**Background**
Builders of packaging, assembly and handling machines need a compact AC servo motor that positions a load quickly and still knows its angle after a power cut. The buyer makes motion components and already sells the matching driver. It has its own production lines and tool shop, so tooling that pays back over the volume is welcome.

**Goals**
- 750 W on a 200 V three-phase driver: 2.4 N m rated, 7.1 N m peak, 3,000 rpm rated, 6,000 rpm at most.
- Rotor inertia below 1.2 kg cm².
- Absolute angle to 17 bits a turn. Turns are counted with the supply off, from an outside 3.6 V battery.
- The shaft bears 392 N across it, anywhere on its length, and 147 N along it.
- IP67 with both plugs on, except at the shaft.
- At most 125 mm long behind the mounting face, connectors at most 55 mm from the shaft's axis, and at most 2.6 kg.
- A damaged power connector can be changed without scrapping the winding.

**Constraints**
- Flange 80 mm square, pilot 70 h7 and 3 mm high, four 6 mm holes on a 90 mm circle. The M5 bolts go in from the motor's side.
- Plain shaft, 19 h6, ending 35 mm from the mounting face. Runout within 0.05 mm, face square within 0.04 mm.
- Room for a 20 x 30 x 4 mm oil seal, which this version leaves out.
- The driver gives 4.1 A rms continuously and 17.4 A at the crest. It is fused, watches for overload and can weaken the field.
- Power plug: protective earth and three phases, four 1 mm pins in a row at 3.2 mm. Encoder plug: seven pins.
- No brake. Used indoors at 0 to 40 °C.
- 50,000 a year. A middle-priced product: cost matters, but not ahead of accuracy.

The designer's answer:

**1. What the shaft has to give and bear**
Rated power is 2.4 N m x 314 rad/s = 754 W. The driver's 17.4 A crest is 12.3 A rms, so the motor must still make 7.1 / 12.3 = 0.58 N m per ampere at peak. The worst side load is 392 N at the shaft's tip, 45 mm ahead of the front bearing's middle. With 69 mm between bearings, the front one carries 392 x 114 / 69 = 648 N and the rear one 256 N.

**2. A slim rotor for low inertia**
Torque grows with diameter squared times length, inertia with the fourth power times length. I choose a 40 mm rotor in a 42 mm stack, with a 0.5 mm air gap. The magnets give about 0.34 kg cm², core 0.26, shaft and the rest 0.3: 0.9 in all. A 50 mm rotor with a shorter stack would give the same torque, but about 1.3 kg cm², and would take over a third of the slots' depth.

Ten poles run in twelve teeth. With 188 turns a phase and an assumed 1 T in the gap, torque is 2.12 x 188 x 0.933 x 1 T x 0.041 m x 0.042 m = 0.64 N m/A. I allow for end losses and take 0.61, so rated torque needs 3.9 A. Cogging repeats every 6°, so the two magnet rows are staggered by 3°. At 6,000 rpm a magnet pulls outward with 38 N, and the 0.2 mm glass band carries this at about 15 MPa.

**3. Teeth wound one by one**
A one-piece stator would be wound through slot mouths 2.9 mm wide, and the needle's lane would stay empty. Twelve separate teeth are wound from outside and then closed into a ring by tongues and grooves. Each takes 47 turns of 0.71 mm wire, and copper fills about 65 % of the coil's section.

**4. Holding the stator when it is hot**
The frame is 6063 aluminium and the stator steel. The shrink fit of 0.09 mm disappears about 105 K above room temperature, so it serves only to centre. Epoxy and resin hold the torque, backed by two 3 mm dowels in a groove of the stator's rim. Alone they would carry 7.1 N m / 37.3 mm / 2 = 95 N each.

**5. An extruded frame between two cast shields**
A single cast housing would need draft: 1° over 72 mm is 1.3 mm a side to machine away. An extrusion has none, and brings its screw ports and four corner flutes with it. An M5 head on the 90 mm circle clears the flute's bottom by 0.7 mm. Flange and rear bracket are A380 die castings with turned spigots. Four M4 screws hold each.

**6. One bearing locates, the other slides**
The 19 mm shaft must pass through the front bearing, so a 20 mm bore is the first that fits: a 6004. A plate clamps its outer ring, and a circlip and collar hold its inner ring, so it takes thrust both ways. The rear 6202 slides under a 90 N wave washer, because the aluminium housing outgrows the steel shaft. An O-ring keeps its outer ring from creeping round.

**7. An encoder on bearings of its own**
A disc on the motor shaft, read from the bracket, is simpler. But 0.01 mm of bearing play at a 15 mm track radius is 2.3 arc minutes, or 14 steps of 17 bits. A rise of 60 K would also move the disc, 86 mm behind the front bearing, by about 0.06 mm in a 0.15 mm optical gap. So disc and reading head share two small preloaded bearings. The unit rides on the shaft's tail, and a 0.2 mm spring coupling keeps its base from turning. The disc has 512 lines, and reading each to 1/256 gives 2^17 steps. A two-pole ring magnet marks the turns; the sensor that counts them isn't in the model yet.

**8. A power connector that unplugs**
Leads soldered to the socket would end up buried in the resin. Instead, the socket's four pins plug into sleeves in a terminal block in the frame's wall. A four-layer ring board joins sleeves and coils. The socket's screws have 3.1 mm of thread in a wall 3.6 mm thick. Their holes run through, so sealing locker and the resin close them. Earth runs through the ring to a brass tab with its own screw in the rear bracket.

**9. Making at 50,000 a year**
- *Flange, bracket:* die cast, with even walls and ribs, then turned where they fit.
- *Frame:* anodised as a bar, then sawn, bored and tapped, which leaves its end faces bare for the earth path.
- *Laminations:* stamped from 0.35 mm M270-35A and interlocked in the die.
- *Shaft:* C45, turned, and ground on its fits.
- *Encoder hub, balance rings:* turned from 430 stainless steel and brass.
- *Bobbins, block, encoder cover:* moulded in PBT-GF30 V0. The encoder's dust ring is PBT-GF30, and its base PPS-GF40 with a bored bearing seat.
- *Lid, retainer, coupling, earth tab:* stamped from DC01, S355, spring stainless 301 and brass.
- *Circuit boards:* FR4.
- *Gaskets:* cut from silicone sponge, 1.5 mm squeezed to 1 mm at hard stops.
- *Bought:* bearings, magnets, sockets, code disc, photodiodes, LED, fasteners.

**10. Assembly and service**
1. Wind the teeth, close the ring and shrink the warm frame over it.
2. Fit terminal block and ring board, and solder from the open rear.
3. Screw on the power socket, then pot the stator rear end up.
4. Build the rotor with its bearings and flange, and guide it in from the front.
5. Fit the rear bracket and the earth screw.
6. Set the encoder on the bench, push it on the tail, and tighten the hub first and the coupling after.
7. Fit the cover, plug in the seven-wire harness and close the lid.

The power side has no loose lead. The encoder is reached under its cover.

**11. Check against the brief**
- *Rated and peak torque, 750 W:* to be tested, at 40 °C too. Rated current has 4 % in hand. The peak has next to nothing: 0.61 x 12.3 A = 7.5 N m, less what the saturating teeth take away. Both rest on the assumed 1 T, and magnets lose about 0.11 % of their field per kelvin: 60 K would use up either margin. The field must be worked out with hot magnets and saturated teeth before release, and the stack lengthened if it falls short.
- *6,000 rpm:* to be tested. The winding then gives 0.61 / 1.73 x 628 = 221 V, so the driver must weaken the field from about 5,000 rpm.
- *Inertia:* met, about 0.9 of 1.2 kg cm².
- *17 bits:* resolution met, with 512 x 256 = 131,072 steps. Equal lines don't tell which one is read, so the disc still needs its absolute code laid out. Accuracy is to be tested, and so is turn counting once its sensor has been added to the main board.
- *Shaft loads:* met. Nominal bending at the circlip groove is 392 N x 39 mm / 673 mm³ = 23 MPa. The sharp groove may raise this fourfold to 92 MPa, against about 250 MPa for C45 in rotating bending. With both full loads and the 90 N preload, the front bearing sees 0.56 x 648 + 1.7 x 237 = 766 N. At a rating of 9.4 kN it lasts (9,400 / 766)³ = 1,850 million turns, or about 10,000 h at 3,000 rpm.
- *Length, connector height, mass:* met, with 112.4 of 125 mm, 50 of 55 mm and 2.3 of 2.6 kg.
- *Flange, pilot, shaft, seal recess:* met, with 80 mm square, 70 h7 x 3 mm, four 6 mm holes on 90 mm, 19 h6 to 35 mm, and a 30 x 4 mm seat round a 20 mm land.
- *Runout and squareness:* to be tested. Pilot, face, spigot and bearing seat are turned true to each other.
- *IP67:* to be tested.
- *Connectors:* met, with four 1 mm pins at 3.2 mm and with seven pins. The power connector is changed from outside.
- *Cost:* not costed.

These weak spots remain. A failed coil scraps stator and frame, because they are potted together. The encoder socket is bonded into its cover and is changed with it. There is no temperature sensor, so the winding relies on the driver's overload watch; the buyer must say whether that covers this winding, or a sensor be added. Water can enter along the shaft until a seal is fitted.

design.py (build123d, millimetres) builds the pieces and their assembly, and ends with product, the parts list, where each made piece names the folder of its shop programs. Its other words: bodies: what moves as one, the first standing still; joins: how the copies of a body hold; joints: a tree, each at 0 in the pose drawn; flexible: thin and springy; cables: drawn only; order: each copy with the way it comes from, and how far; show: about six seconds of the product at work; stands: false if it is held, hung or bolted down; mounted: what a wall, door or bench holds; in_place: wound, tied or threaded where it sits; carries: the load of its use; yearly: how many are made in a year; spec: the ratings, loads, sizes and flows of such a product; drives: what moves each axis. Part 1 of 3:

FILE: design.py
"""AC servo motor, 750 W, 80 mm flange, with a 17-bit absolute encoder.

Every piece is built about its own z axis; the motor's z points to its rear, and its y points to the sockets.
"""
import functools
import math

from build123d import *


# ---- Outline of flange, frame and rear bracket
SIDE = 80
HALF = SIDE / 2
FLANGE_CHAMFER, FLANGE_CORNER_R = 2.8, 2.5
FLUTE_WALL, FLUTE_R, LIP_R = 26, 8, 4  # the four flutes make room for the mounting bolts
LOBE_ALONG, LOBE_OUT = 22, 35.5  # the screw ports in the lobes beside each flute
CAST_DRAFT, CORE_DRAFT, MOULD_DRAFT = 1, 3, 0.5
SHUT_OFF_DRAFT = 3  # where a mould's halves close on each other
STOCK = 0.5  # on the machined faces of the die castings
LEAD_IN, EDGE_BREAK = 0.4, 0.3
M3_CLEAR = 3.4
THREAD_RUN_OUT = 2  # drilled beyond a blind thread

# ---- Front flange; the mounting face is z = 0 of the whole motor
PILOT_D, PILOT_H = 69.99, 3  # 70 h7
BOLT_CIRCLE, BOLT_HOLE_D = 90, 6
PLATE_T, FLANGE_T = 8, 9.5
POCKET_W, POCKET_DEPTH, TIE_HOLE_D = 8, 4.5, 4.5
SEAL_SEAT_D, SEAL_SEAT_Z, SEAL_CHAMFER = 30, 1, 1  # takes a 20 x 30 x 4 oil seal, which this version lacks
LIP_BORE_D, LIP_Z, RELIEF_D = 21.5, 2, 36  # the circlip turns in the relief behind the lip
SPIGOT_D, SPIGOT_BORE_D, SPIGOT_L = 75.97, 70, 4
GROOVE_D, GROOVE_W, GROOVE_FROM, CORD_D = 73.7, 2.1, 0.6, 1.5  # O-ring 73 x 1.5, squeezed 23 %
FRONT_BOSS_D, WEB_Z, RIB_T, LOBE_CORE_D, LOBE_CORE_Z = 48, 1, 2.5, 4.6, 2
RETAINER_CIRCLE, RETAINER_D, RETAINER_BORE_D, RETAINER_T = 52, 60, 36, 1.5
RETAINER_ANGLES, RETAINER_BOSS_D, RETAINER_THREAD_L = (90, 210, 330), 7, 8

# ---- Bearings: bore, outside, width
FRONT_BEARING, FRONT_BEARING_Z = (20, 42, 12), 4  # 6004, locates the rotor
REAR_BEARING, REAR_BEARING_Z = (15, 35, 11), 73.5  # 6202, slides
RETAINER_Z = FRONT_BEARING_Z + FRONT_BEARING[2]
RETAINER_NIP = 0.15  # the outer ring stands proud of its boss, so the retainer clamps even the narrowest bearing
FRONT_BOSS_Z, WAVE_Z = RETAINER_Z - RETAINER_NIP, REAR_BEARING_Z + REAR_BEARING[2]
WAVE_ROOM, WAVE_FREE, WAVE_T, WAVE_D, WAVE_BORE_D = 1.7, 2.5, 0.5, 34.5, 28  # 90 N of preload

# ---- Frame
FRAME_L = 72.2
FRAME_END = FLANGE_T + FRAME_L
BORE_D, EXTRUDED_BORE_D, REGISTER_L = 76, 75, 5
PORT_D, TIE_THREAD_L = 3.3, 13
WINDOW_W, WINDOW_L, WINDOW_R, WINDOW_Z = 13.4, 9, 2.5, 72.5  # takes the terminal block
WINDOW_SEAT_W, WINDOW_SEAT_DEPTH = 15.6, 1
KEY_D, KEY_L, KEY_HOLE_D, KEY_REACH, KEY_ANGLE, KEY_ZS = 3, 4, 2.98, 1.4, 315, (31, 63)  # two dowels in a lower flute key the stator
LABEL_L, LABEL_W, LABEL_T, LABEL_Z, LABEL_Y = 34, 14, 0.1, 45, -2.5

# ---- Rear bracket
BRACKET_T = 4
BRACKET_END = FRAME_END + BRACKET_T
BRACKET_WEB, REAR_BOSS_D, REAR_BOSS_L, SLIDING_FIT = 3, 40, 8, 0.02
CAP_D, CAP_H, TAIL_HOLE_D = 39, 2.7, 24  # the back of the bearing's pocket
CREEP_GROOVE_D, CREEP_GROOVE_W = 37.5, 2  # O-ring 35 x 1.5, squeezed 17 %, keeps the sliding outer ring from creeping round
REAR_SPIGOT_L = 3.7  # ends clear of the resin's poured level
SCREW_BOSS_D, SCREW_BOSS_H = 6.5, 1
EARTH_PLACE, LOCK_WASHER_T = (-8, 26.2), 0.4  # the earth screw, put in from behind the bracket

# ---- Stator: 12 segments, each an interlocked and bonded stack; a tooth lies along x
TEETH, POLES = 12, 10
LAYER_T, LAYERS = 0.35, 120
STACK_L, STACK_Z = LAYER_T * LAYERS, 26
STACK_END = STACK_Z + STACK_L
STATOR_D, STATOR_BORE_D = 76.09, 41  # shrunk into the frame; dowels and epoxy hold it when heat takes the shrink away
RIM_GROOVE_W, RIM_GROOVE_DEPTH = 3.1, 1.6  # behind every tooth; one slides over the frame's dowels, and all fill with resin
INTERLOCK_D, INTERLOCK_H, INTERLOCK_XS = 1.5, 0.2, (25, 32)  # half-sheared pegs, each in the pit of the next sheet
TOOTH_W, TIP_W, TIP_T, NECK_X, YOKE_X = 6, 7.8, 0.7, 21.8, 33.5
TONGUE_R, TONGUE_W, TONGUE_H = 36.3, 1.4, 0.6
LINER_T, LINER_OVER = 0.125, 3  # film all round each side of a coil, under both bobbin halves and on beyond the stack
BOBBIN_WALL, BOBBIN_CAP, BOBBIN_BEND_R, BOBBIN_FILLET = 0.8, 1.2, 1, 0.4
INNER_CHEEK_H, OUTER_CHEEK_H, CHEEK_GAP = 4, 6.5, 0.3  # the cheeks end this far from the middle of the slot
COIL_FROM, COIL_TO, COIL_BORE_W, COIL_GAP = 22.95, 32.35, 8.25, 0.25  # 47 turns of 0.71 mm wire in six layers
TERMINAL_X, TERMINAL_Y, TERMINAL_D, TERMINAL_L, TERMINAL_FOOT = 33.8, 1.8, 1, 7, 1.5  # two pins in each rear bobbin half
TERMINAL_BOSS_X, TERMINAL_BOSS_W, TERMINAL_BOSS_H, WIRE_NOTCH_W = 34.9, 5.8, 4.2, 7
TERMINAL_FIT = 0.01  # pins and sleeves bite by their knurls and stop on a floor; the resin then fixes them
WIRE_D, WRAP_D, WRAP_H = 0.8, 2.4, 1.6  # each end of a coil is wound twice round its pin
RESIN_BORE_D, RESIN_H, RESIN_END = 42, 6, 77.5  # 1 mm of resin at least covers every live joint
TOOTH_ANGLES = [90 - 360 / TEETH * (k + 0.5) for k in range(TEETH)]  # a slot lies under the power socket
RING_Z, RING_T, RING_D, RING_BORE_D = STACK_END + OUTER_CHEEK_H, 1.6, 74.4, 45
TERMINAL_HOLE_D, TAIL_HOLE = 1.3, 1.1  # in the ring, for the bobbins' pins and the power sleeves' tails
EARTH_T, EARTH_ARM_W, EARTH_ARM_L, EARTH_BEND_R = 1, 3.5, 16, 1  # the earth tab's arm gives, so that its screw cannot pull on the solder
EARTH_EYE_W, EARTH_THREAD_D, EARTH_COLLAR_H = 8, 3, 1.1
EARTH_PIN_W, EARTH_PIN_L, EARTH_HOLE_D = 2, 2, 2.5  # its leg stands on the ring, and the pin is soldered in it

# ---- Rotor
SHAFT_D, SHAFT_OUT, SHAFT_STEP_Z, SHAFT_CHAMFER = 18.99, 35, -3.5, 0.5  # 19 h6; the 20 mm land behind the step spans the whole oil seal seat
NECK_D, NECK_W = 18.7, 1.5  # grinding relief ahead of the step
CENTRE_HOLE_D, CENTRE_SINK_D, CENTRE_DEPTH = 2, 4, 4.5
JOURNAL_FIT = 0.01  # k5
CLIP_GROOVE_D, CLIP_GROOVE_W, CLIP_T = 19, 1.3, 1.2  # DIN 471
COLLAR_D, CORE_SEAT_D, CORE_FIT, REAR_SHOULDER_D = 25, 22, 0.05, 19
SHAFT_TAIL_D, SHAFT_TAIL_Z, SHAFT_END, SHAFT_THREAD_L = 7.99, 85, 94.5, 10
CORE_D, CORE_RIB_W, CORE_RIB_H, CORE_INTERLOCK_R = 32, 0.7, 0.6, 13.5
STAGGER = 3  # the poles lie half of this off the key, and the second pack goes on turned over
KEYWAY_W, KEYWAY_X, CORE_KEY_W, CORE_KEY_X = 3, 9.8, 2.95, 10  # a tab in each sheet's bore runs in the shaft's keyway
MAGNET_T, MAGNET_EDGE, MAGNET_SPAN, MAGNET_L = 3.8, 2.5, 33, 20.8
ROTOR_D = 40  # over the wrap: 0.5 mm of air gap
BALANCE_D, BALANCE_T = 38, 2.5

# ---- Encoder: a unit on bearings of its own, which rides on the shaft's tail; a spring coupling keeps it from turning
ENCODER_BEARING, ENCODER_BEARING_Z, BONDED_FIT = (12, 18, 4), 86.4, 0.02  # two 6701, matched back to back; all four rings slide on and are bonded, so that no fit adds to the preload
ENCODER_BEARING_END = ENCODER_BEARING_Z + 2 * ENCODER_BEARING[2]
BASE_D, BASE_T, BASE_BOSS_D, BASE_LIP_D, BASE_LIP_T, BASE_STOCK = 58, 2, 22, 16.5, 1, 0.3
POST_CIRCLE, POST_D, POST_ANGLES = 52, 4.9, (30, 150, 270)
PILOT_HOLE_D, PILOT_HOLE_L = 1.8, 6  # for 2.2 mm tapping screws
COUPLING_T, COUPLING_D, COUPLING_BORE_D, COUPLING_BEND_R = 0.2, 48, 40.6, 0.8
LEG_W, LEG_R, FOOT_R, TAB_R, LEG_END, LEG_CORNER_R = 7, 25.7, 32, 29.2, 3, 1  # two feet on the bracket and, across them, two tabs under the base
TAB_BOSS_D, TAB_BOSS_H = 5, 6.5
TRACK_R, LED_ANGLE = 15, 270  # the code track: 512 lines, 0.18 apart
DETECTOR_T, DETECTOR_FROM, DETECTOR_TO, DETECTOR_ANGLES = 1, 11.5, 21.2, (235, 335)
PEG_D, PEG_R, PEG_ANGLES = 1.6, 14.5, (245, 323)
SETTING_PLAY = 0.4  # detector board and disc are each shifted true to the bearings' axis under a microscope, and bonded there
ARRAY_W, ARRAY_H = 4, 3
OPTICAL_GAP, SHIM_D, SHIM_T = 0.15, 13.8, 0.2  # from grating to disc; the shim is chosen for it, from 0.05 to 0.5 in steps of 0.05
HEADER_R, HEADER_ANGLE, HEADER_PINS, HEADER_PITCH, HEADER_HOLE_D = 19.2, 308, 6, 1.27, 0.65
HEADER_PIN_D, HEADER_PIN_L, HEADER_W, HEADER_STRIP_H, HEADER_TAIL = 0.55, 11, 2, 1.5, 2.3
SOLDER_SLOT_W, SOLDER_SLOT_L = 2.6, 9  # room in the base for the header's tails and joints
RECEPTACLE_H, SLEEVE_D, SLEEVE_DEPTH, SLEEVE_TAIL, FUNNEL_D, FUNNEL_H = 4.3, 0.95, 3.5, 2.4, 1.2, 0.5  # the main board plugs onto the header
HUB_Z, HUB_BORE_D, HUB_WEB, HUB_POCKET_D = 85.5, 8, 2, 6
HUB_COLLAR_H, HUB_FLANGE_D, HUB_FLANGE_T, HUB_NOSE_D, HUB_END = 0.4, 19, 1.2, 9, 102
DISC_D, DISC_BORE_D, DISC_T = 35, 12, 1  # its tracks face the grating
DISC_Z = ENCODER_BEARING_END + SHIM_T + HUB_COLLAR_H + HUB_FLANGE_T
COUNT_MAGNET_D, COUNT_MAGNET_T, GLUE_GAP = 14, 2, 0.1
DUST_BORE_D, DUST_WALL, DUST_GAP, HOLDER_D, HOLDER_H = 43, 1.4, 0.1, 7.4, 3.6
GUIDE_D, GUIDE_H, GUIDE_PLAY = 7.6, 2.5, 0.1  # two eyes of the dust ring slide down the base's posts
DUST_PEG_R, DUST_PEG_D, DUST_RIB_D, DUST_PEG_ANGLES = 23.4, 1.5, 3, (220, 335)  # two pegs set the main board on the ring
LED_D, LED_L, LED_FLANGE_D, LED_FLANGE_T, LED_STAND_OFF, LED_PITCH, LED_HOLE_D = 4.7, 4.6, 5.4, 0.3, 0.4, 2.54, 0.7  # TO-46 with a collimating lens
BOARD_Z, BOARD_T, BOARD_D, BOARD_FLAT, BOARD_HOLE_D, BOARD_BORE_D = 102.7, 1.2, 58, 23, 2.4, 6.4  # the hub's screw goes in through the bore
PLUG_X, PLUG_W, PLUG_L, PLUG_H, PLUG_PITCH = -7, 9, 4.3, 2.9, 1  # JST SH
DECK_Z = DISC_Z - OPTICAL_GAP - ARRAY_H - DETECTOR_T
BASE_Z = DECK_Z - BASE_T

# ---- Encoder cover and lid
GASKET_T, GASKET_ROOM, GASKET_BORE_D = 1.5, 1, 59  # soft closed-cell sponge, squeezed 33 % down to hard stops
LID_LIP, GASKET_PLAY = 1.1, 0.2  # the lid lies on a lip, round its gasket's recess
COVER_Z, COVER_L, COVER_WALL, COVER_DRAFT = BRACKET_END + GASKET_ROOM, 21.3, 3, 1
EAR_T, EAR_EDGE, LEDGE = 5.2, 15, 31.2
NOTCH_L, NOTCH_EDGE = 7.2, 17.5  # room for the heads of the bracket's screws
PILLAR_ALONG, PILLAR_OUT, EAR_PAD_D, EAR_HOLE_D = 17.5, 31, 5.6, 2.9
BLOCK_TOP, BLOCK_EDGE, BLOCK_FROM, BLOCK_SLANT, BLOCK_FRONT_R, BLOCK_REAR_R = 44, -4.1, 6, 3, 3, 1
SIGNAL_X, SIGNAL_Z, INSERT_PITCH_X, INSERT_PITCH_Z = -15, 101.6, 17, 8
INSERT_D, INSERT_L = 3, 3
SIGNAL_W, SIGNAL_L, SIGNAL_H, SIGNAL_NECK_W, SIGNAL_NECK_L, SIGNAL_PITCH = 10.2, 6.6, 5, 8.6, 4.8, 1.8
LID_Z, LID_T = COVER_Z + COVER_L, 1.2
SEAM_H, SEAM_SPANS = 0.7, ((2.5, 13.5), (-20, 18), (-20, 13.5), (-20, 13.5))  # a slot under the lid's edge, along each flat
WASHER_T, SPRING_WASHER_T = 0.5, 0.6

# ---- Power socket
POWER_Z, POWER_W, POWER_L, POWER_T, POWER_LOBE_R = 72, 27, 17, 5, 5.3
POWER_SCREW_X, POWER_SINK_D, POWER_SINK_DEPTH = 11, 6.2, 2.6
POWER_RIM, BUSH_D, BUSH_FLANGE_T = 0.8, 4.4, 0.5  # it stands on its rim and lobes, and its screws clamp two brass bushes
BUSH_L = POWER_T - POWER_SINK_DEPTH + BUSH_FLANGE_T
SHORT_SCREW_D, SHORT_SCREW_L = 2.5, 6  # the socket's screws end inside the frame's wall, and plug their through holes for the potting
PLUG_HOLES_X, PLUG_HOLES_Z = 22, 12
SHROUD_W, SHROUD_L, SHROUD_H, SHROUD_WALL, POWER_PITCH = 14, 6.8, 5, 0.6, 3.2
POWER_PIN_D = 1
POWER_PIN_L, POWER_GASKET_HOLE_D, POWER_TAIL_Y, SIGNAL_TAIL_Y = 12.6, 1.6, 36.2, 38
# The socket's pins plug into four sleeves in a terminal block, whose tails are soldered into the ring. Depths are from the frame's face.
WINDOW_PLAY, NECK_DEPTH, FOOT_DEPTH, FOOT_L = 0.1, 2.6, 5.2, 2 * (RING_Z - POWER_Z)
POWER_SLEEVE_D, POWER_SLEEVE_TOP, POWER_SLEEVE_L, POWER_SLEEVE_BORE_L = 1.8, 0.8, 4.2, 3.3
TAIL_D, TAIL_L, TAIL_DEPTH = 0.8, 4.5, 4.5
GATE_ROOM = 0.6  # the neck locates the block; one end of its flange stands back from the seat's wall, for the vestige of the gate
GATE_END = WINDOW_SEAT_W / 2 - GATE_ROOM


def polar(radius, angle):
    return radius * math.cos(math.radians(angle)), radius * math.sin(math.radians(angle))


def turned(point, angle):
    """A point or a corner (x, y, radius), turned about the axis."""
    c, s = polar(1, angle)
    return (point[0] * c - point[1] * s, point[0] * s + point[1] * c, *point[2:])


def all_round(*sides):
    """Four sides, each given as if it were the top one, joined anticlockwise. One side stands for all four."""
    return [turned(point, 90 * k) for k in range(4) for point in sides[k % len(sides)]]


def other_half(corners):
    """Half a side, mirrored onto its other half."""
    return [(-x, y, radius) for x, y, radius in corners[::-1]]


def slope(angle, length=1):
    return length * math.tan(math.radians(angle))


def inset(corners, by):
    """The corners (x, y, radius) of an anticlockwise outline, moved inward."""
    moved = []
    for before, (x, y, radius), after in zip(corners[-1:] + corners, corners, corners[1:] + corners[:1]):
        a, b = Vector(x - before[0], y - before[1]).normalized(), Vector(after[0] - x, after[1] - y).normalized()
        shift = Vector(-a.Y - b.Y, a.X + b.X) * (by / (1 + a.dot(b)))
        moved.append((x + shift.X, y + shift.Y, radius and max(radius - math.copysign(1, a.cross(b).Z) * by, 0.3)))
    return moved


def outline(corners):
    """A face through corners (x, y, radius): straight runs and tangent arcs."""
    bends = []
    for before, (x, y, radius), after in zip(corners[-1:] + corners, corners, corners[1:] + corners[:1]):
        corner = Vector(x, y)
        a, b = (Vector(before[:2]) - corner).normalized(), (Vector(after[:2]) - corner).normalized()
        half = math.radians(a.get_angle(b)) / 2
        run, bulge = radius / math.tan(half), radius / math.sin(half) - radius
        bends.append((corner + a * run, corner + (a + b).normalized() * bulge, corner + b * run) if radius else (corner,))
    edges = [Edge.make_three_point_arc(*bend) for bend in bends if len(bend) == 3]
    edges += [Edge.make_line(bend[-1], following[0]) for bend, following in zip(bends, bends[1:] + bends[:1])]
    face = Face(Wire(edges))
    return face if face.normal_at().Z > 0 else -face


def box_corners(x0, x1, y0, y1, radius=0):
    return [(x1, y0, radius), (x1, y1, radius), (x0, y1, radius), (x0, y0, radius)]


def drafted(corners, start, end, draft, datum=None):
    """A prism from start to end that narrows by draft on its way; the corners hold at datum, or else at start."""
    lean = slope(draft) * math.copysign(1, end - start)
    with BuildPart() as prism:
        loft([Pos(0, 0, z) * outline(inset(corners, (z - (start if datum is None else datum)) * lean)) for z in (start, end)], ruled=True)
    return prism.part


def round_body(*profile):
    """A body of revolution through the points (diameter, z)."""
    with BuildPart() as body:
        with BuildSketch(Plane.XZ):
            Polygon(*[(d / 2, z) for d, z in profile], align=None)
        revolve(axis=Axis.Z)
    return body.part


def pin(d, start, end, draft=0):
    """A round pin from start to end that narrows by draft on its way."""
    return round_body((0, start), (d, start), (d - 2 * slope(draft, abs(end - start)), end), (0, end))


def ring(outer, bore, height):
    return round_body((bore, 0), (outer, 0), (outer, height), (bore, height))


def upright(x, y, z):
    """A place whose z points up, toward the sockets, and whose y points to the front."""
    return Pos(x, y, z) * Rot(-90, 0, 0)


FLANGE_CORNERS = all_round([(way * (HALF - FLANGE_CHAMFER), HALF, FLANGE_CORNER_R) for way in (1, -1)])
FRAME_CORNERS = all_round([(FLUTE_WALL, HALF, LIP_R), (-FLUTE_WALL, HALF, LIP_R), (-FLUTE_WALL, FLUTE_WALL, FLUTE_R)])
TIE_PLACES = all_round([(-LOBE_ALONG, LOBE_OUT)])
EAR_PLACES = all_round([(LOBE_ALONG, LOBE_OUT)])
LONG_SCREW = 1  # this ear runs the cover's whole length, and its screw holds the lid too
LID_SCREW_PLACES = [TIE_PLACES[k] for k in (1, 2, 3)]
BOLT_PLACES = all_round([polar(BOLT_CIRCLE / 2, 45)])
RETAINER_PLACES = [polar(RETAINER_CIRCLE / 2, a) for a in RETAINER_ANGLES]
POST_PLACES = [polar(POST_CIRCLE / 2, a) for a in POST_ANGLES]
GUIDE_PLACES = POST_PLACES[:2]
DUST_PEG_PLACES = [polar(DUST_PEG_R, a) for a in DUST_PEG_ANGLES]
BASE_SCREW_PLACES, TAB_PLACES = [(0, FOOT_R), (0, -FOOT_R)], [(TAB_R, 0), (-TAB_R, 0)]
PEG_PLACES = [polar(PEG_R, a) for a in PEG_ANGLES]
HEADER_PLACES = [turned((HEADER_R, (k - (HEADER_PINS - 1) / 2) * HEADER_PITCH), HEADER_ANGLE) for k in range(HEADER_PINS)]
LED_PLACE = polar(TRACK_R, LED_ANGLE)
TERMINALS = [(TERMINAL_X, way * TERMINAL_Y) for way in (1, -1)]
TERMINAL_PLACES = [turned(place, a) for a in TOOTH_ANGLES for place in TERMINALS]
STATOR_INTERLOCKS = [(x, 0) for x in INTERLOCK_XS]
CORE_INTERLOCKS = [polar(CORE_INTERLOCK_R, (2 * k + 1) * 360 / POLES - STAGGER / 2) for k in range(POLES // 2)]
INSERT_PLACES = [(SIGNAL_X + i * INSERT_PITCH_X / 2, SIGNAL_Z + j * INSERT_PITCH_Z / 2) for i in (-1, 1) for j in (-1, 1)]
POWER_PINS = [(k - 1.5) * POWER_PITCH for k in range(4)]  # U, V, W, earth
TAIL_PLACES = [(x, HALF - TAIL_DEPTH) for x in POWER_PINS]
EARTH_FOOT = (EARTH_PLACE[0] + EARTH_ARM_L, EARTH_PLACE[1])
SIGNAL_PINS = [((k - 3) * SIGNAL_PITCH / 2, (k % 2 - 0.5) * SIGNAL_PITCH) for k in range(7)]


def spigot_profile(face, way, length=SPIGOT_L):
    """The spigot of an end shield with its O-ring groove, from the joint face to its tip."""
    steps = [(SPIGOT_D, 0), (SPIGOT_D, GROOVE_FROM), (GROOVE_D, GROOVE_FROM), (GROOVE_D, GROOVE_FROM + GROOVE_W), (SPIGOT_D, GROOVE_FROM + GROOVE_W),
             (SPIGOT_D, length - LEAD_IN), (SPIGOT_D - 2 * LEAD_IN, length)]
    return [(d, face + way * z) for d, z in steps]


def ribbed(room, bosses, rib_angles, floor, top):
    """A cored room less its bosses and its radial ribs, which stand on the floor."""
    with BuildPart() as core:
        add(room)
        for angle in rib_angles:
            add(drafted(box_corners(15, BORE_D / 2, -RIB_T / 2, RIB_T / 2), floor, top, CORE_DRAFT), rotation=(0, 0, angle), mode=Mode.SUBTRACT)
        for boss in bosses:
            add(boss, mode=Mode.SUBTRACT)
    return core.part


# ---------------------------------------------------------------- housing
@functools.cache
def flange_casting():
    """The front flange as it leaves the die, which parts at the back of its plate."""
    tip, top, nose = FLANGE_T + SPIGOT_L + STOCK, FRONT_BOSS_Z + STOCK, -PILOT_H - STOCK
    seat, bore = SEAL_SEAT_D - 2 * STOCK, FRONT_BEARING[1] - 2 * STOCK
    room = round_body((FRONT_BOSS_D + 3, WEB_Z), (SPIGOT_BORE_D - 3.4, WEB_Z), (SPIGOT_BORE_D - 1.4, WEB_Z + 1), (SPIGOT_BORE_D, tip), (SPIGOT_BORE_D, top + 1),
                      (FRONT_BOSS_D, top + 1), (FRONT_BOSS_D, top), (FRONT_BOSS_D + 1, WEB_Z + 1))
    bosses = [Pos(place) * pin(RETAINER_BOSS_D + 1, 0, top + 2, 2) for place in RETAINER_PLACES]
    with BuildPart() as casting:
        add(drafted(FLANGE_CORNERS, PLATE_T, -STOCK, CAST_DRAFT))
        add(drafted(inset(FRAME_CORNERS, 0.02), PLATE_T, FLANGE_T + STOCK, CAST_DRAFT))
        add(pin(PILOT_D + 3 * STOCK, 0, nose, CORE_DRAFT))
        add(pin(SPIGOT_D + 3 * STOCK, FLANGE_T, tip, CORE_DRAFT))
        add(pin(FRONT_BOSS_D + 14, FLANGE_T, top))
        add(ribbed(room, bosses, range(30, 360, 60), 0, FLANGE_T), mode=Mode.SUBTRACT)
        # oil seal seat, shaft hole and bearing pocket
        add(round_body((0, nose), (seat, nose), (seat - 0.6, SEAL_SEAT_Z - STOCK), (LIP_BORE_D - 2 * STOCK - 0.4, SEAL_SEAT_Z - STOCK), (LIP_BORE_D - 2 * STOCK, LIP_Z + STOCK),
                       (RELIEF_D - 2 * STOCK - 0.2, LIP_Z + STOCK), (RELIEF_D - 2 * STOCK, FRONT_BEARING_Z + STOCK), (bore - 0.8, FRONT_BEARING_Z + STOCK), (bore, top), (0, top)), mode=Mode.SUBTRACT)
        # pockets for the screw heads, open to the edge
        pocket = drafted([(-LOBE_ALONG + POCKET_W / 2, LOBE_OUT - POCKET_W / 2, POCKET_W / 2 - 0.05), (-LOBE_ALONG + POCKET_W / 2, HALF + 1, 0),
                          (-LOBE_ALONG - POCKET_W / 2, HALF + 1, 0), (-LOBE_ALONG - POCKET_W / 2, LOBE_OUT - POCKET_W / 2, POCKET_W / 2 - 0.05)], -STOCK, POCKET_DEPTH, CORE_DRAFT, POCKET_DEPTH)
        with PolarLocations(0, 4):
            add(pocket, mode=Mode.SUBTRACT)
        with Locations(*BOLT_PLACES):
            add(pin(BOLT_HOLE_D - 0.5, -STOCK, PLATE_T, CORE_DRAFT), mode=Mode.SUBTRACT)
        # cored lobes keep the wall even
        with Locations(*EAR_PLACES):
            add(pin(LOBE_CORE_D, FLANGE_T + STOCK, LOBE_CORE_Z, CORE_DRAFT), mode=Mode.SUBTRACT)
    return casting.part


# What the lathe leaves of the flange, as (diameter, z): outside and inside, from the front and from the rear
FLANGE_FRONT = [(PILOT_D - 2 * LEAD_IN, -PILOT_H), (PILOT_D, LEAD_IN - PILOT_H), (PILOT_D, 0)]
FLANGE_SEAT = [(SEAL_SEAT_D + 2 * SEAL_CHAMFER, -PILOT_H), (SEAL_SEAT_D, SEAL_CHAMFER - PILOT_H), (SEAL_SEAT_D, SEAL_SEAT_Z), (LIP_BORE_D, SEAL_SEAT_Z)]
FLANGE_BORE = [(FRONT_BEARING[1] + 2 * LEAD_IN, FRONT_BOSS_Z), (FRONT_BEARING[1], FRONT_BOSS_Z - LEAD_IN), (FRONT_BEARING[1], FRONT_BEARING_Z),
               (RELIEF_D, FRONT_BEARING_Z), (RELIEF_D, LIP_Z), (LIP_BORE_D, LIP_Z)]
SWING_D = 120  # clears the flange's corners


def make_front_flange():
    tip = FLANGE_T + SPIGOT_L
    with BuildPart() as flange:
        add(flange_casting())
        add(round_body(*FLANGE_FRONT, (SWING_D, 0), (SWING_D, FLANGE_T), *spigot_profile(FLANGE_T, 1), (SPIGOT_BORE_D - 4, tip), (SPIGOT_BORE_D - 4, FRONT_BOSS_Z),
                       *FLANGE_BORE, *FLANGE_SEAT[::-1]), mode=Mode.INTERSECT)
        for places, d in ((BOLT_PLACES, BOLT_HOLE_D), (TIE_PLACES, TIE_HOLE_D)):
            with Locations(*places):
                add(pin(d, -1, tip), mode=Mode.SUBTRACT)
        with Locations(*RETAINER_PLACES):
            add(tapped(3, 2.5, FRONT_BOSS_Z, -RETAINER_THREAD_L), mode=Mode.SUBTRACT)
        # the rim of the mounting face, its pockets and the mouths of the mounting holes
        chamfer([edge for edge in flange.edges().filter_by_position(Axis.Z, 0, 0) if edge.center().length > PILOT_D / 2 + LEAD_IN], EDGE_BREAK)
    return flange.part


def tapped(d, core, mouth, depth):
    """A blind tapped hole with its run-out and the drill's point; a negative depth runs toward -z."""
    way = math.copysign(1, depth)
    floor = mouth + depth + way * THREAD_RUN_OUT
    return round_body((0, mouth), (d, mouth), (d, mouth + depth), (core, mouth + depth), (core, floor), (0, floor + way * slope(20, core / 2)))


FRAME_BORE = [(BORE_D + 2 * LEAD_IN, 0), (BORE_D, LEAD_IN), (BORE_D, REGISTER_L), (EXTRUDED_BORE_D, REGISTER_L), (EXTRUDED_BORE_D, STACK_Z - FLANGE_T),
              (BORE_D, STACK_Z - FLANGE_T), (BORE_D, FRAME_L - LEAD_IN), (BORE_D + 2 * LEAD_IN, FRAME_L)]


def key_place(z):
    """The inner end of a key dowel, pointing outward."""
    return Rot(0, 0, KEY_ANGLE) * Pos(BORE_D / 2 - KEY_REACH, 0, z) * Rot(0, 90, 0)


def make_frame():
    with BuildPart() as frame:
        with BuildSketch():
            add(outline(FRAME_CORNERS))
            with Locations(*TIE_PLACES, *EAR_PLACES):
                Circle(PORT_D / 2, mode=Mode.SUBTRACT)
        extrude(amount=FRAME_L)
        add(round_body((0, 0), *FRAME_BORE, (0, FRAME_L)), mode=Mode.SUBTRACT)
        with Locations(*TIE_PLACES):
            add(pin(4, 0, TIE_THREAD_L), mode=Mode.SUBTRACT)
            add(pin(4, FRAME_L, FRAME_L - TIE_THREAD_L), mode=Mode.SUBTRACT)
        for width, depth in ((WINDOW_SEAT_W, WINDOW_SEAT_DEPTH), (WINDOW_W, 6)):
            with BuildSketch(upright(0, HALF, WINDOW_Z - FLANGE_T)):
                RectangleRounded(width, WINDOW_L, WINDOW_R)
            extrude(amount=-depth, mode=Mode.SUBTRACT)
        with BuildSketch(upright(0, HALF, POWER_Z - FLANGE_T)):
            with GridLocations(2 * POWER_SCREW_X, 0, 2, 1):
                Circle(SHORT_SCREW_D / 2)
        extrude(amount=-6, mode=Mode.SUBTRACT)
        for z in KEY_ZS:
            add(key_place(z - FLANGE_T) * pin(KEY_HOLE_D, 0, KEY_L), mode=Mode.SUBTRACT)
    return frame.part


@functools.cache
def bracket_casting():
    """The rear bracket as it leaves the die, which parts at the front of its rim; z = 0 is the frame's end."""
    tip, nose, back = -REAR_SPIGOT_L - STOCK, -REAR_BOSS_L - STOCK, BRACKET_T + CAP_H + STOCK
    floor, seat, bore = BRACKET_T - BRACKET_WEB, WAVE_Z + WAVE_ROOM - FRAME_END, REAR_BEARING[1] - 2 * STOCK
    room = round_body((REAR_BOSS_D + 2.8, floor), (SPIGOT_BORE_D - 2.6, floor), (SPIGOT_BORE_D - 0.6, floor - 1), (SPIGOT_BORE_D, tip), (SPIGOT_BORE_D, nose - 1),
                      (REAR_BOSS_D, nose - 1), (REAR_BOSS_D, nose), (REAR_BOSS_D + 0.8, floor - 1))
    bosses = [Pos(place) * pin(SCREW_BOSS_D + 0.4, floor + 1, -SCREW_BOSS_H, CORE_DRAFT) for place in BASE_SCREW_PLACES]
    bosses.append(Pos(EARTH_PLACE) * pin(SCREW_BOSS_D + 0.4, floor + 1, -STOCK, CORE_DRAFT))
    with BuildPart() as casting:
        add(drafted(FRAME_CORNERS, -STOCK, BRACKET_T + STOCK, CAST_DRAFT))
        add(pin(SPIGOT_D + 3 * STOCK, 0, tip, CORE_DRAFT))
        add(pin(REAR_BOSS_D + 6, 0, nose))
        add(pin(CAP_D + 3 * STOCK, BRACKET_T, back, CORE_DRAFT))
        add(ribbed(room, bosses, range(0, 360, 60), floor + 1, floor - 1.5), mode=Mode.SUBTRACT)
        add(round_body((0, nose), (bore, nose), (bore - 0.8, seat - STOCK), (TAIL_HOLE_D - 2 * STOCK, seat - STOCK), (TAIL_HOLE_D - 2 * STOCK - 0.5, back), (0, back)), mode=Mode.SUBTRACT)
    return casting.part


BRACKET_BORE = [(REAR_BEARING[1] + SLIDING_FIT + 2 * LEAD_IN, -REAR_BOSS_L), (REAR_BEARING[1] + SLIDING_FIT, LEAD_IN - REAR_BOSS_L),
                (REAR_BEARING[1] + SLIDING_FIT, WAVE_Z + WAVE_ROOM - FRAME_END), (TAIL_HOLE_D, WAVE_Z + WAVE_ROOM - FRAME_END), (TAIL_HOLE_D, BRACKET_T + CAP_H)]
BRACKET_BACK = [(CAP_D - 2 * LEAD_IN, BRACKET_T + CAP_H), (CAP_D, BRACKET_T + CAP_H - LEAD_IN), (CAP_D, BRACKET_T)]
CREEP_Z = REAR_BEARING_Z + REAR_BEARING[2] / 2


def make_rear_bracket():
    with BuildPart() as bracket:
        add(bracket_casting())
        add(round_body(*BRACKET_BACK, (SWING_D, BRACKET_T), (SWING_D, 0), *spigot_profile(0, -1, REAR_SPIGOT_L), (SPIGOT_BORE_D - 4, -REAR_SPIGOT_L), (SPIGOT_BORE_D - 4, -REAR_BOSS_L), *BRACKET_BORE), mode=Mode.INTERSECT)
        with Locations((0, 0, CREEP_Z - FRAME_END - CREEP_GROOVE_W / 2)):
            add(ring(CREEP_GROOVE_D, TAIL_HOLE_D, CREEP_GROOVE_W), mode=Mode.SUBTRACT)
        with Locations(EARTH_PLACE):  # faced for the earth tab
            add(pin(SCREW_BOSS_D + 1, 0, -1), mode=Mode.SUBTRACT)
        for places, d in ((TIE_PLACES, TIE_HOLE_D), (EAR_PLACES + BASE_SCREW_PLACES, 2.5), ([EARTH_PLACE], M3_CLEAR)):
            with Locations(*places):
                add(pin(d, -REAR_SPIGOT_L, BRACKET_T), mode=Mode.SUBTRACT)
        chamfer(bracket.faces().filter_by_position(Axis.Z, BRACKET_T, BRACKET_T).sort_by(SortBy.AREA)[-1].outer_wire().edges(), EDGE_BREAK)
    return bracket.part


def make_bearing_retainer():
    with BuildPart() as retainer:
        with BuildSketch():
            Circle(RETAINER_D / 2)
            Circle(RETAINER_BORE_D / 2, mode=Mode.SUBTRACT)
            with Locations(*RETAINER_PLACES):
                Circle(M3_CLEAR / 2, mode=Mode.SUBTRACT)
        extrude(amount=RETAINER_T)
    return retainer.part


LABEL_CORNERS = box_corners(-LABEL_L / 2, LABEL_L / 2, -LABEL_W / 2, LABEL_W / 2, 0.5)


def make_label():
    with BuildPart() as label:
        extrude(outline(LABEL_CORNERS), LABEL_T)
    return label.part


# ---------------------------------------------------------------- stator
SECTOR = 180 / TEETH  # half a segment
TIP_ANGLE = math.degrees(math.asin(TIP_W / STATOR_BORE_D))


def segment_flank(way):
    """One flank of a segment from the bore to the rim. The joint has a tongue on one flank and a groove on the other."""
    joint = [turned(point, way * SECTOR) for point in ((TONGUE_R - TONGUE_W / 2, 0), (TONGUE_R, TONGUE_H), (TONGUE_R + TONGUE_W / 2, 0), (STATOR_D / 2, 0))]
    return [polar(STATOR_BORE_D / 2, way * TIP_ANGLE), polar(STATOR_BORE_D / 2 + TIP_T, way * TIP_ANGLE), (NECK_X, way * TOOTH_W / 2),
            (YOKE_X, way * TOOTH_W / 2), (YOKE_X, way * slope(SECTOR, YOKE_X)), *joint]


RIM_GROOVE_X, RIM_GROOVE_ANGLE = STATOR_D / 2 - RIM_GROOVE_DEPTH, math.degrees(math.asin(RIM_GROOVE_W / STATOR_D))
RIM_GROOVE = [polar(STATOR_D / 2, -RIM_GROOVE_ANGLE), (RIM_GROOVE_X, -RIM_GROOVE_W / 2), (RIM_GROOVE_X, RIM_GROOVE_W / 2), polar(STATOR_D / 2, RIM_GROOVE_ANGLE)]


def segment_face():
    left, right = segment_flank(1), segment_flank(-1)
    with BuildSketch() as segment:
        with BuildLine():
            Polyline(*right)
            ThreePointArc(right[-1], polar(STATOR_D / 2, -SECTOR / 2), RIM_GROOVE[0])
            Polyline(*RIM_GROOVE)
            ThreePointArc(RIM_GROOVE[-1], polar(STATOR_D / 2, SECTOR / 2), left[-1])
            Polyline(*left[::-1])
            ThreePointArc(left[0], (STATOR_BORE_D / 2, 0), right[0])
        make_face()
    return segment.sketch


def lamination(face, interlocks, last):
    """A sheet with a pit below and a peg above at each interlock. The last of a stack is pierced there, which parts it from the next stack."""
    with BuildPart() as sheet:
        extrude(face, LAYER_T, dir=(0, 0, 1))
        with Locations(*interlocks):
            add(pin(INTERLOCK_D, 0, LAYER_T if last else INTERLOCK_H), mode=Mode.SUBTRACT)
            if not last:
                add(pin(INTERLOCK_D, LAYER_T, LAYER_T + INTERLOCK_H))
    return sheet.part


def make_stator_lamination():
    return lamination(segment_face(), STATOR_INTERLOCKS, last=False)


def make_stator_end_lamination():
    return lamination(segment_face(), STATOR_INTERLOCKS, last=True)


def slot_edge(x):
    """How far the liner's flap lies from the middle of its tooth."""
    return slope(SECTOR, x) - COIL_GAP + LINER_T


def make_slot_liner():
    """It lines tip, flank and yoke, and its flap is folded shut over the wound coil. z = 0 is the middle of the stack."""
    corners = [(NECK_X, TOOTH_W / 2, 0), (YOKE_X, TOOTH_W / 2, 0), (YOKE_X, slot_edge(YOKE_X), 0), (NECK_X, slot_edge(NECK_X), 0)]
    with BuildPart() as liner:
        with BuildSketch():
            add(outline(corners))
            add(outline(inset(corners, LINER_T)), mode=Mode.SUBTRACT)
        extrude(amount=STACK_L / 2 + LINER_OVER, both=True)
        # the flank ends with the stack, under the bobbins' caps
        with Locations(*[(YOKE_X, 0, way * (STACK_L / 2 + LINER_OVER)) for way in (1, -1)]):
            Box(YOKE_X, WIRE_NOTCH_W, 2 * LINER_OVER, mode=Mode.SUBTRACT)
    return liner.part


BOBBIN_SKIRT = STACK_L / 2 - 0.1
BOBBIN_FROM, BOBBIN_TO, LINED_TOOTH_W = NECK_X + LINER_T, YOKE_X - LINER_T, TOOTH_W + 2 * LINER_T


def sector(x0, x1, gap):
    """The corners of a segment's share of the slots from x0 to x1, less a gap on each side."""
    return [(x, way * (slope(SECTOR, x) - gap), 0) for x, way in ((x1, -1), (x1, 1), (x0, 1), (x0, -1))]


def bobbin_skirt():
    """The outside of a bobbin half along the tooth; z = 0 is the end of the stack. The cheeks narrow toward the middle of the stack."""
    lean, taper = slope(MOULD_DRAFT, BOBBIN_SKIRT), slope(SHUT_OFF_DRAFT, BOBBIN_SKIRT) / math.cos(math.radians(SECTOR))
    with BuildPart() as skirt:
        loft([outline(sector(BOBBIN_FROM, BOBBIN_TO, CHEEK_GAP)), Pos(0, 0, -BOBBIN_SKIRT) * outline(sector(BOBBIN_FROM + lean, BOBBIN_TO - lean, CHEEK_GAP + taper))], ruled=True)
    return skirt.part


def bobbin_room():
    """What the tooth and its liners take up inside a bobbin half, with a round relief over each of the tooth's edges."""
    flank, foot = LINED_TOOTH_W / 2, -BOBBIN_SKIRT
    with BuildPart() as room:
        with BuildSketch(Plane.YZ.offset(NECK_X)):
            with BuildLine():
                Polyline((0, foot), (flank + slope(MOULD_DRAFT, BOBBIN_SKIRT), foot), (flank, 0))
                ThreePointArc((flank, 0), (flank - BOBBIN_FILLET, BOBBIN_FILLET), (flank - 2 * BOBBIN_FILLET, 0))
                Line((flank - 2 * BOBBIN_FILLET, 0), (0, 0))
                mirror(about=Plane.YZ)
            make_face()
        extrude(amount=TERMINAL_BOSS_X - NECK_X)
    return room.part


def winding_room():
    """The room between the cheeks, round the barrel that the wire lies on."""
    flank, foot = LINED_TOOTH_W / 2 + BOBBIN_WALL, -BOBBIN_SKIRT - 1
    half = [(flank - slope(MOULD_DRAFT, foot), foot, 0), (flank - slope(MOULD_DRAFT, BOBBIN_CAP), BOBBIN_CAP, BOBBIN_BEND_R)]
    with BuildPart() as room:
        add(drafted(box_corners(BOBBIN_FROM + BOBBIN_WALL, BOBBIN_TO - BOBBIN_WALL, -HALF, HALF), OUTER_CHEEK_H, foot, MOULD_DRAFT, 0))
        extrude(Plane.YZ * outline(half + other_half(half)), YOKE_X, mode=Mode.SUBTRACT)
        fillet([edge for edge in room.edges(Select.NEW).filter_by(Axis.X, reverse=True) if edge.center().Z > -BOBBIN_SKIRT], BOBBIN_FILLET)
    return room.part


def make_bobbin_half():
    with BuildPart() as bobbin:
        add(bobbin_skirt())
        for start, height in ((BOBBIN_FROM, INNER_CHEEK_H), (COIL_FROM, OUTER_CHEEK_H)):
            extrude(outline(sector(start, BOBBIN_TO, CHEEK_GAP)), height)
        add(winding_room(), mode=Mode.SUBTRACT)
        # the boss for the two terminal pins, and the notch through which the wire reaches them
        add(drafted(box_corners(BOBBIN_TO - BOBBIN_WALL / 2, TERMINAL_BOSS_X, -TERMINAL_BOSS_W / 2, TERMINAL_BOSS_W / 2), 0, TERMINAL_BOSS_H, MOULD_DRAFT))
        add(drafted(box_corners(COIL_TO, TERMINAL_BOSS_X, -WIRE_NOTCH_W / 2, WIRE_NOTCH_W / 2), OUTER_CHEEK_H, TERMINAL_BOSS_H, CORE_DRAFT, TERMINAL_BOSS_H), mode=Mode.SUBTRACT)
        with Locations(*TERMINALS):
            add(pin(TERMINAL_D - TERMINAL_FIT, TERMINAL_BOSS_H, TERMINAL_FOOT), mode=Mode.SUBTRACT)
        add(bobbin_room(), mode=Mode.SUBTRACT)
    return bobbin.part


def make_terminal_pin():
    """Pointed, so that it finds its hole in the ring."""
    return round_body((0, 0), (TERMINAL_D - 0.3, 0), (TERMINAL_D, 0.3), (TERMINAL_D, TERMINAL_L - 0.5), (0.3, TERMINAL_L), (0, TERMINAL_L))


@functools.cache
def coil_body():
    """A coil with its window filled: it thickens outward to fill its share of the slot. z = 0 is the middle of the stack."""
    with BuildPart() as body:
        for x in (COIL_FROM, COIL_TO):
            build = slope(SECTOR, x) - COIL_GAP - COIL_BORE_W / 2
            with BuildSketch(Plane.YZ.offset(x)):
                RectangleRounded(COIL_BORE_W + 2 * build, STACK_L + 2 * (BOBBIN_CAP + build), 1 + build)
        loft(ruled=True)
    return body.part


WRAP_Z = STACK_L / 2 + TERMINAL_BOSS_H


def make_coil():
    with BuildPart() as coil:
        add(coil_body())
        with BuildSketch(Plane.YZ):
            RectangleRounded(COIL_BORE_W, STACK_L + 2 * BOBBIN_CAP, BOBBIN_BEND_R)
        extrude(amount=YOKE_X, mode=Mode.SUBTRACT)
        fillet(coil.edges(Select.NEW).filter_by(Axis.X, reverse=True), WIRE_D / 2)  # the first and the last turn of the lowest layer
        with BuildSketch(Plane.YZ.offset(COIL_TO - 1)):
            with Locations(*[(y, WRAP_Z + WRAP_H / 2) for x, y in TERMINALS]):
                Circle(WIRE_D / 2)
        extrude(amount=TERMINAL_X - TERMINAL_D / 2 - 0.2 - (COIL_TO - 1))
        with Locations(*[(x, y, WRAP_Z) for x, y in TERMINALS]):
            add(ring(WRAP_D, TERMINAL_D, WRAP_H))
    return coil.part

def wound_segment():
    """The room that one segment takes, with its liners, bobbins, coil and pins."""
    with BuildPart() as segment:
        extrude(segment_face(), STACK_L / 2, both=True)
        with BuildSketch():
            Polygon(*[(x, way * slot_edge(x)) for x, way in ((NECK_X, -1), (YOKE_X, -1), (YOKE_X, 1), (NECK_X, 1))], align=None)
        extrude(amount=STACK_L / 2 + LINER_OVER, both=True)
        add(coil_body())
        for corners, height in ((sector(NECK_X, COIL_FROM, CHEEK_GAP), INNER_CHEEK_H), (sector(COIL_TO, YOKE_X, CHEEK_GAP), OUTER_CHEEK_H),
                                (box_corners(COIL_TO, TERMINAL_BOSS_X, -TERMINAL_BOSS_W / 2, TERMINAL_BOSS_W / 2), TERMINAL_BOSS_H)):
            extrude(outline(corners), STACK_L / 2 + height, both=True)
        with Locations(*TERMINALS):
            add(pin(WRAP_D, WRAP_Z, WRAP_Z + WRAP_H))
            add(pin(TERMINAL_D, WRAP_Z, STACK_L / 2 + TERMINAL_FOOT + TERMINAL_L))
    return segment.part


def make_stator_resin():
    """Poured in the frame round a mandrel. It buries both end windings and the ring with all its joints, and runs through the slots and the rim's grooves. z = 0 lies in the mounting face."""
    with BuildPart() as resin:
        add(round_body((RESIN_BORE_D, STACK_Z - RESIN_H), (EXTRUDED_BORE_D, STACK_Z - RESIN_H), (EXTRUDED_BORE_D, STACK_Z), (2 * YOKE_X - 1, STACK_Z), (2 * YOKE_X - 1, STACK_END),
                       (BORE_D, STACK_END), (BORE_D, RESIN_END), (RESIN_BORE_D, RESIN_END)))
        for x in (-POWER_SCREW_X, POWER_SCREW_X):  # it stops at the tips of the socket's screws, and caps their holes from inside
            add(upright(x, 0, POWER_Z) * pin(SHORT_SCREW_D, YOKE_X, HALF + BUSH_L - SHORT_SCREW_L))
        with Locations((0, 0, STACK_Z + STACK_L / 2)):
            with PolarLocations(0, TEETH, SECTOR):
                add(wound_segment(), mode=Mode.SUBTRACT)
        with BuildSketch(Plane.XY.offset(STACK_Z)):
            with PolarLocations(RIM_GROOVE_X + RIM_GROOVE_DEPTH / 2, TEETH, SECTOR):
                Rectangle(RIM_GROOVE_DEPTH, RIM_GROOVE_W)
            Circle(BORE_D / 2, mode=Mode.INTERSECT)
        extrude(amount=STACK_L)
        for z in KEY_ZS:
            add(key_place(z) * pin(KEY_D, 0, KEY_L), mode=Mode.SUBTRACT)
        with Locations((0, 0, RING_Z)):
            add(ring(RING_D, RING_BORE_D, RING_T), mode=Mode.SUBTRACT)
        with Locations((*EARTH_PLACE, FRAME_END)):
            add(make_earth_tab(), rotation=(180, 0, 0), mode=Mode.SUBTRACT)
        with Locations(*TAIL_PLACES):
            add(pin(TAIL_D, POWER_Z, POWER_Z + TAIL_L), mode=Mode.SUBTRACT)
        add(upright(0, HALF, POWER_Z) * terminal_block_body(), mode=Mode.SUBTRACT)
    return resin.part


def make_connection_ring():
    with BuildPart() as board:
        with BuildSketch():
            Circle(RING_D / 2)
            Circle(RING_BORE_D / 2, mode=Mode.SUBTRACT)
            for places, d in ((TERMINAL_PLACES, TERMINAL_HOLE_D), (TAIL_PLACES, TAIL_HOLE), ([EARTH_FOOT], EARTH_HOLE_D)):
                with Locations(*places):
                    Circle(d / 2, mode=Mode.SUBTRACT)
        extrude(amount=RING_T)
    return board.part


EARTH_LEG_H, EARTH_BEND_X = FRAME_END - RING_Z - RING_T, EARTH_ARM_L - EARTH_T / 2 - EARTH_BEND_R
# Half of the tab's eye, from the screw along the arm, and half of its pin, from the bracket along the leg
EARTH_EYE = [(-EARTH_EYE_W / 2, EARTH_EYE_W / 2, 3.5), (EARTH_EYE_W / 2, EARTH_EYE_W / 2, 3.5), (EARTH_EYE_W - EARTH_ARM_W / 2, EARTH_ARM_W / 2, 1)]
EARTH_PIN = [(EARTH_LEG_H, EARTH_ARM_W / 2, 0), (EARTH_LEG_H, EARTH_PIN_W / 2, 0), (EARTH_LEG_H + EARTH_PIN_L, EARTH_PIN_W / 2, 0.5)]


def both_edges(corners):
    """One edge of a strip that lies along x, and its mirror image."""
    return [(x, -y, radius) for x, y, radius in corners] + corners[::-1]


def make_earth_tab():
    """z = 0 lies on the rear bracket's boss; the leg and the tapped collar point to the ring."""
    outer = EARTH_BEND_R + EARTH_T
    with BuildPart() as tab:
        extrude(outline(both_edges([*EARTH_EYE, (EARTH_BEND_X, EARTH_ARM_W / 2, 0)])), EARTH_T)
        revolve(tab.faces().sort_by(Axis.X)[-1], Axis((EARTH_BEND_X, 0, outer), (0, -1, 0)), 90)
        with BuildSketch(Plane((EARTH_BEND_X + EARTH_BEND_R, 0, 0), x_dir=(0, 0, 1), z_dir=(1, 0, 0))):
            add(outline(both_edges([(outer, EARTH_ARM_W / 2, 0), *EARTH_PIN])))
        extrude(amount=EARTH_T)
        add(pin(EARTH_THREAD_D + EARTH_T, EARTH_T, EARTH_T + EARTH_COLLAR_H))
        Hole(EARTH_THREAD_D / 2)
    return tab.part


def terminal_block_body():
    """z = 0 is flush with the frame's face, and the power pins lie along x. The ring passes under the neck and meets the foot."""
    middle, half_l = POWER_Z - WINDOW_Z, (WINDOW_L - WINDOW_PLAY) / 2
    seat, neck = (WINDOW_SEAT_W - WINDOW_PLAY) / 2, (WINDOW_W - WINDOW_PLAY) / 2
    with BuildPart() as block:
        add(drafted(box_corners(-seat, GATE_END, middle - half_l, middle + half_l, WINDOW_R), 0, -WINDOW_SEAT_DEPTH, MOULD_DRAFT))
        add(drafted(box_corners(-neck, neck, middle - half_l + 0.05, middle + half_l - 0.05, WINDOW_R), -WINDOW_SEAT_DEPTH, -NECK_DEPTH, CORE_DRAFT))
        add(drafted(box_corners(0.15 - neck, neck - 0.15, -FOOT_L / 2, FOOT_L / 2, 1.2), -NECK_DEPTH, -FOOT_DEPTH, MOULD_DRAFT))
    return block.part


def make_terminal_block():
    with BuildPart() as block:
        add(terminal_block_body())
        with Locations(*[(x, 0) for x in POWER_PINS]):
            # a funnel for the pin, the sleeve's seat, and a slot for its tail
            add(round_body((0, 0), (POWER_SLEEVE_D, 0), (POWER_PIN_D + 0.1, -LEAD_IN), (POWER_PIN_D + 0.1, -POWER_SLEEVE_TOP), (POWER_SLEEVE_D - TERMINAL_FIT, -POWER_SLEEVE_TOP),
                           (POWER_SLEEVE_D - TERMINAL_FIT, LEAD_IN - FOOT_DEPTH), (POWER_SLEEVE_D + LEAD_IN, -FOOT_DEPTH), (0, -FOOT_DEPTH)), mode=Mode.SUBTRACT)
            add(drafted(box_corners(-0.6, 0.6, -FOOT_L, 0), -FOOT_DEPTH, TAIL_D / 2 - TAIL_DEPTH, MOULD_DRAFT), mode=Mode.SUBTRACT)
    return block.part


# ---------------------------------------------------------------- rotor
FRONT_JOURNAL_D, REAR_JOURNAL_D, KNURL_D = FRONT_BEARING[0] + JOURNAL_FIT, REAR_BEARING[0] + JOURNAL_FIT, CORE_SEAT_D + CORE_FIT
COLLAR_END, KNURL_END = STACK_Z - BALANCE_T, STACK_END + BALANCE_T


def shaft_profile(stock=0):
    """The front and the rear of the shaft as (diameter, z), each from its end to the collar; stock lies on the ground diameters."""
    c = LEAD_IN
    output, front, rear, tail = (d + 2 * stock for d in (SHAFT_D, FRONT_JOURNAL_D, REAR_JOURNAL_D, SHAFT_TAIL_D))
    return ([(SHAFT_D - 2 * SHAFT_CHAMFER, -SHAFT_OUT), (output, SHAFT_CHAMFER + stock - SHAFT_OUT), (output, SHAFT_STEP_Z + stock), (front, SHAFT_STEP_Z + SHAFT_CHAMFER + stock),
             (front, RETAINER_Z), (COLLAR_D, RETAINER_Z), (COLLAR_D, COLLAR_END)],
            [(SHAFT_TAIL_D - 2 * c, SHAFT_END), (tail, SHAFT_END - c - stock), (tail, SHAFT_TAIL_Z), (REAR_JOURNAL_D - 2 * c, SHAFT_TAIL_Z), (rear, SHAFT_TAIL_Z - c - stock),
             (rear, REAR_BEARING_Z), (REAR_SHOULDER_D, REAR_BEARING_Z), (REAR_SHOULDER_D, KNURL_END + 2 * c), (KNURL_D - 2 * c, KNURL_END + 2 * c), (KNURL_D, KNURL_END + c), (KNURL_D, COLLAR_END)])


def make_shaft():
    """z = 0 lies in the mounting face."""
    front, rear = shaft_profile()
    with BuildPart() as shaft:
        add(round_body((0, -SHAFT_OUT), *front, *rear[::-1], (0, SHAFT_END)))
        with Locations((0, 0, FRONT_BEARING_Z - CLIP_GROOVE_W)):
            add(ring(COLLAR_D, CLIP_GROOVE_D, CLIP_GROOVE_W), mode=Mode.SUBTRACT)
        with Locations((0, 0, SHAFT_STEP_Z - NECK_W)):
            add(ring(COLLAR_D, NECK_D, NECK_W), mode=Mode.SUBTRACT)
        with BuildSketch(Plane.YZ.offset(KEYWAY_X)):  # open to the rear
            with Locations((0, (STACK_Z + REAR_BEARING_Z) / 2)):
                SlotCenterToCenter(REAR_BEARING_Z - STACK_Z, KEYWAY_W, rotation=90)
        extrude(amount=KEYWAY_W, mode=Mode.SUBTRACT)
        add(tapped(3, 2.5, SHAFT_END, -SHAFT_THREAD_L), mode=Mode.SUBTRACT)
        # centre holes for turning and grinding
        for end in (Pos(0, 0, -SHAFT_OUT) * Rot(180, 0, 0), Pos(0, 0, SHAFT_END)):
            with Locations(end):
                CounterSinkHole(CENTRE_HOLE_D / 2, CENTRE_SINK_D / 2, CENTRE_DEPTH, 60)
    return shaft.part


def core_face():
    with BuildSketch() as core:
        Circle(CORE_D / 2)
        with PolarLocations(CORE_D / 2, POLES, 180 / POLES - STAGGER / 2):  # ribs that space the magnets
            Rectangle(2 * CORE_RIB_H, CORE_RIB_W)
        Circle(CORE_SEAT_D / 2, mode=Mode.SUBTRACT)
        with Locations((CORE_KEY_X + 1, 0)):
            Rectangle(2, CORE_KEY_W)
    return core.sketch


def make_rotor_lamination():
    return lamination(core_face(), CORE_INTERLOCKS, last=False)


def make_rotor_end_lamination():
    return lamination(core_face(), CORE_INTERLOCKS, last=True)


def make_magnet():
    """Its crown and thinner edges round the field off toward a sine."""
    r, a = CORE_D / 2, MAGNET_SPAN / 2
    with BuildPart() as magnet:
        with BuildSketch():
            with BuildLine():
                ThreePointArc(polar(r + MAGNET_EDGE, -a), (r + MAGNET_T, 0), polar(r + MAGNET_EDGE, a))
                Line(polar(r + MAGNET_EDGE, a), polar(r, a))
                ThreePointArc(polar(r, a), (r, 0), polar(r, -a))
                Line(polar(r, -a), polar(r + MAGNET_EDGE, -a))
            make_face()
        extrude(amount=MAGNET_L)
    return magnet.part


def make_magnet_wrap():
    return ring(ROTOR_D, CORE_D + 2 * MAGNET_T, STACK_L)


def make_balance_ring():
    with BuildPart() as balance:
        add(ring(BALANCE_D, CORE_SEAT_D, BALANCE_T))
        chamfer(balance.edges().filter_by(GeomType.CIRCLE).group_by(Axis.Z)[-1], LEAD_IN)
    return balance.part


# ---------------------------------------------------------------- encoder
POST_H, BOSS_TOP, SEAT_FLOOR = BOARD_Z - BASE_Z, ENCODER_BEARING_END - BASE_Z, ENCODER_BEARING_Z - BASE_Z
BOSS_NOSE, SEAT_D = SEAT_FLOOR - BASE_LIP_T, ENCODER_BEARING[1] + BONDED_FIT
BASE_BORE = [(SEAT_D + 2 * LEAD_IN, BOSS_TOP), (SEAT_D, BOSS_TOP - LEAD_IN), (SEAT_D, SEAT_FLOOR), (BASE_LIP_D, SEAT_FLOOR), (BASE_LIP_D, BOSS_NOSE)]


def base_bore_core():
    """The bearings' seat as it is moulded, with stock to be bored."""
    seat, lip = SEAT_D - 2 * BASE_STOCK, BASE_LIP_D - 2 * BASE_STOCK
    return round_body((0, BOSS_TOP), (seat, BOSS_TOP), (seat - 0.2, SEAT_FLOOR + BASE_STOCK), (lip, SEAT_FLOOR + BASE_STOCK), (lip - 0.1, BOSS_NOSE), (0, BOSS_NOSE))
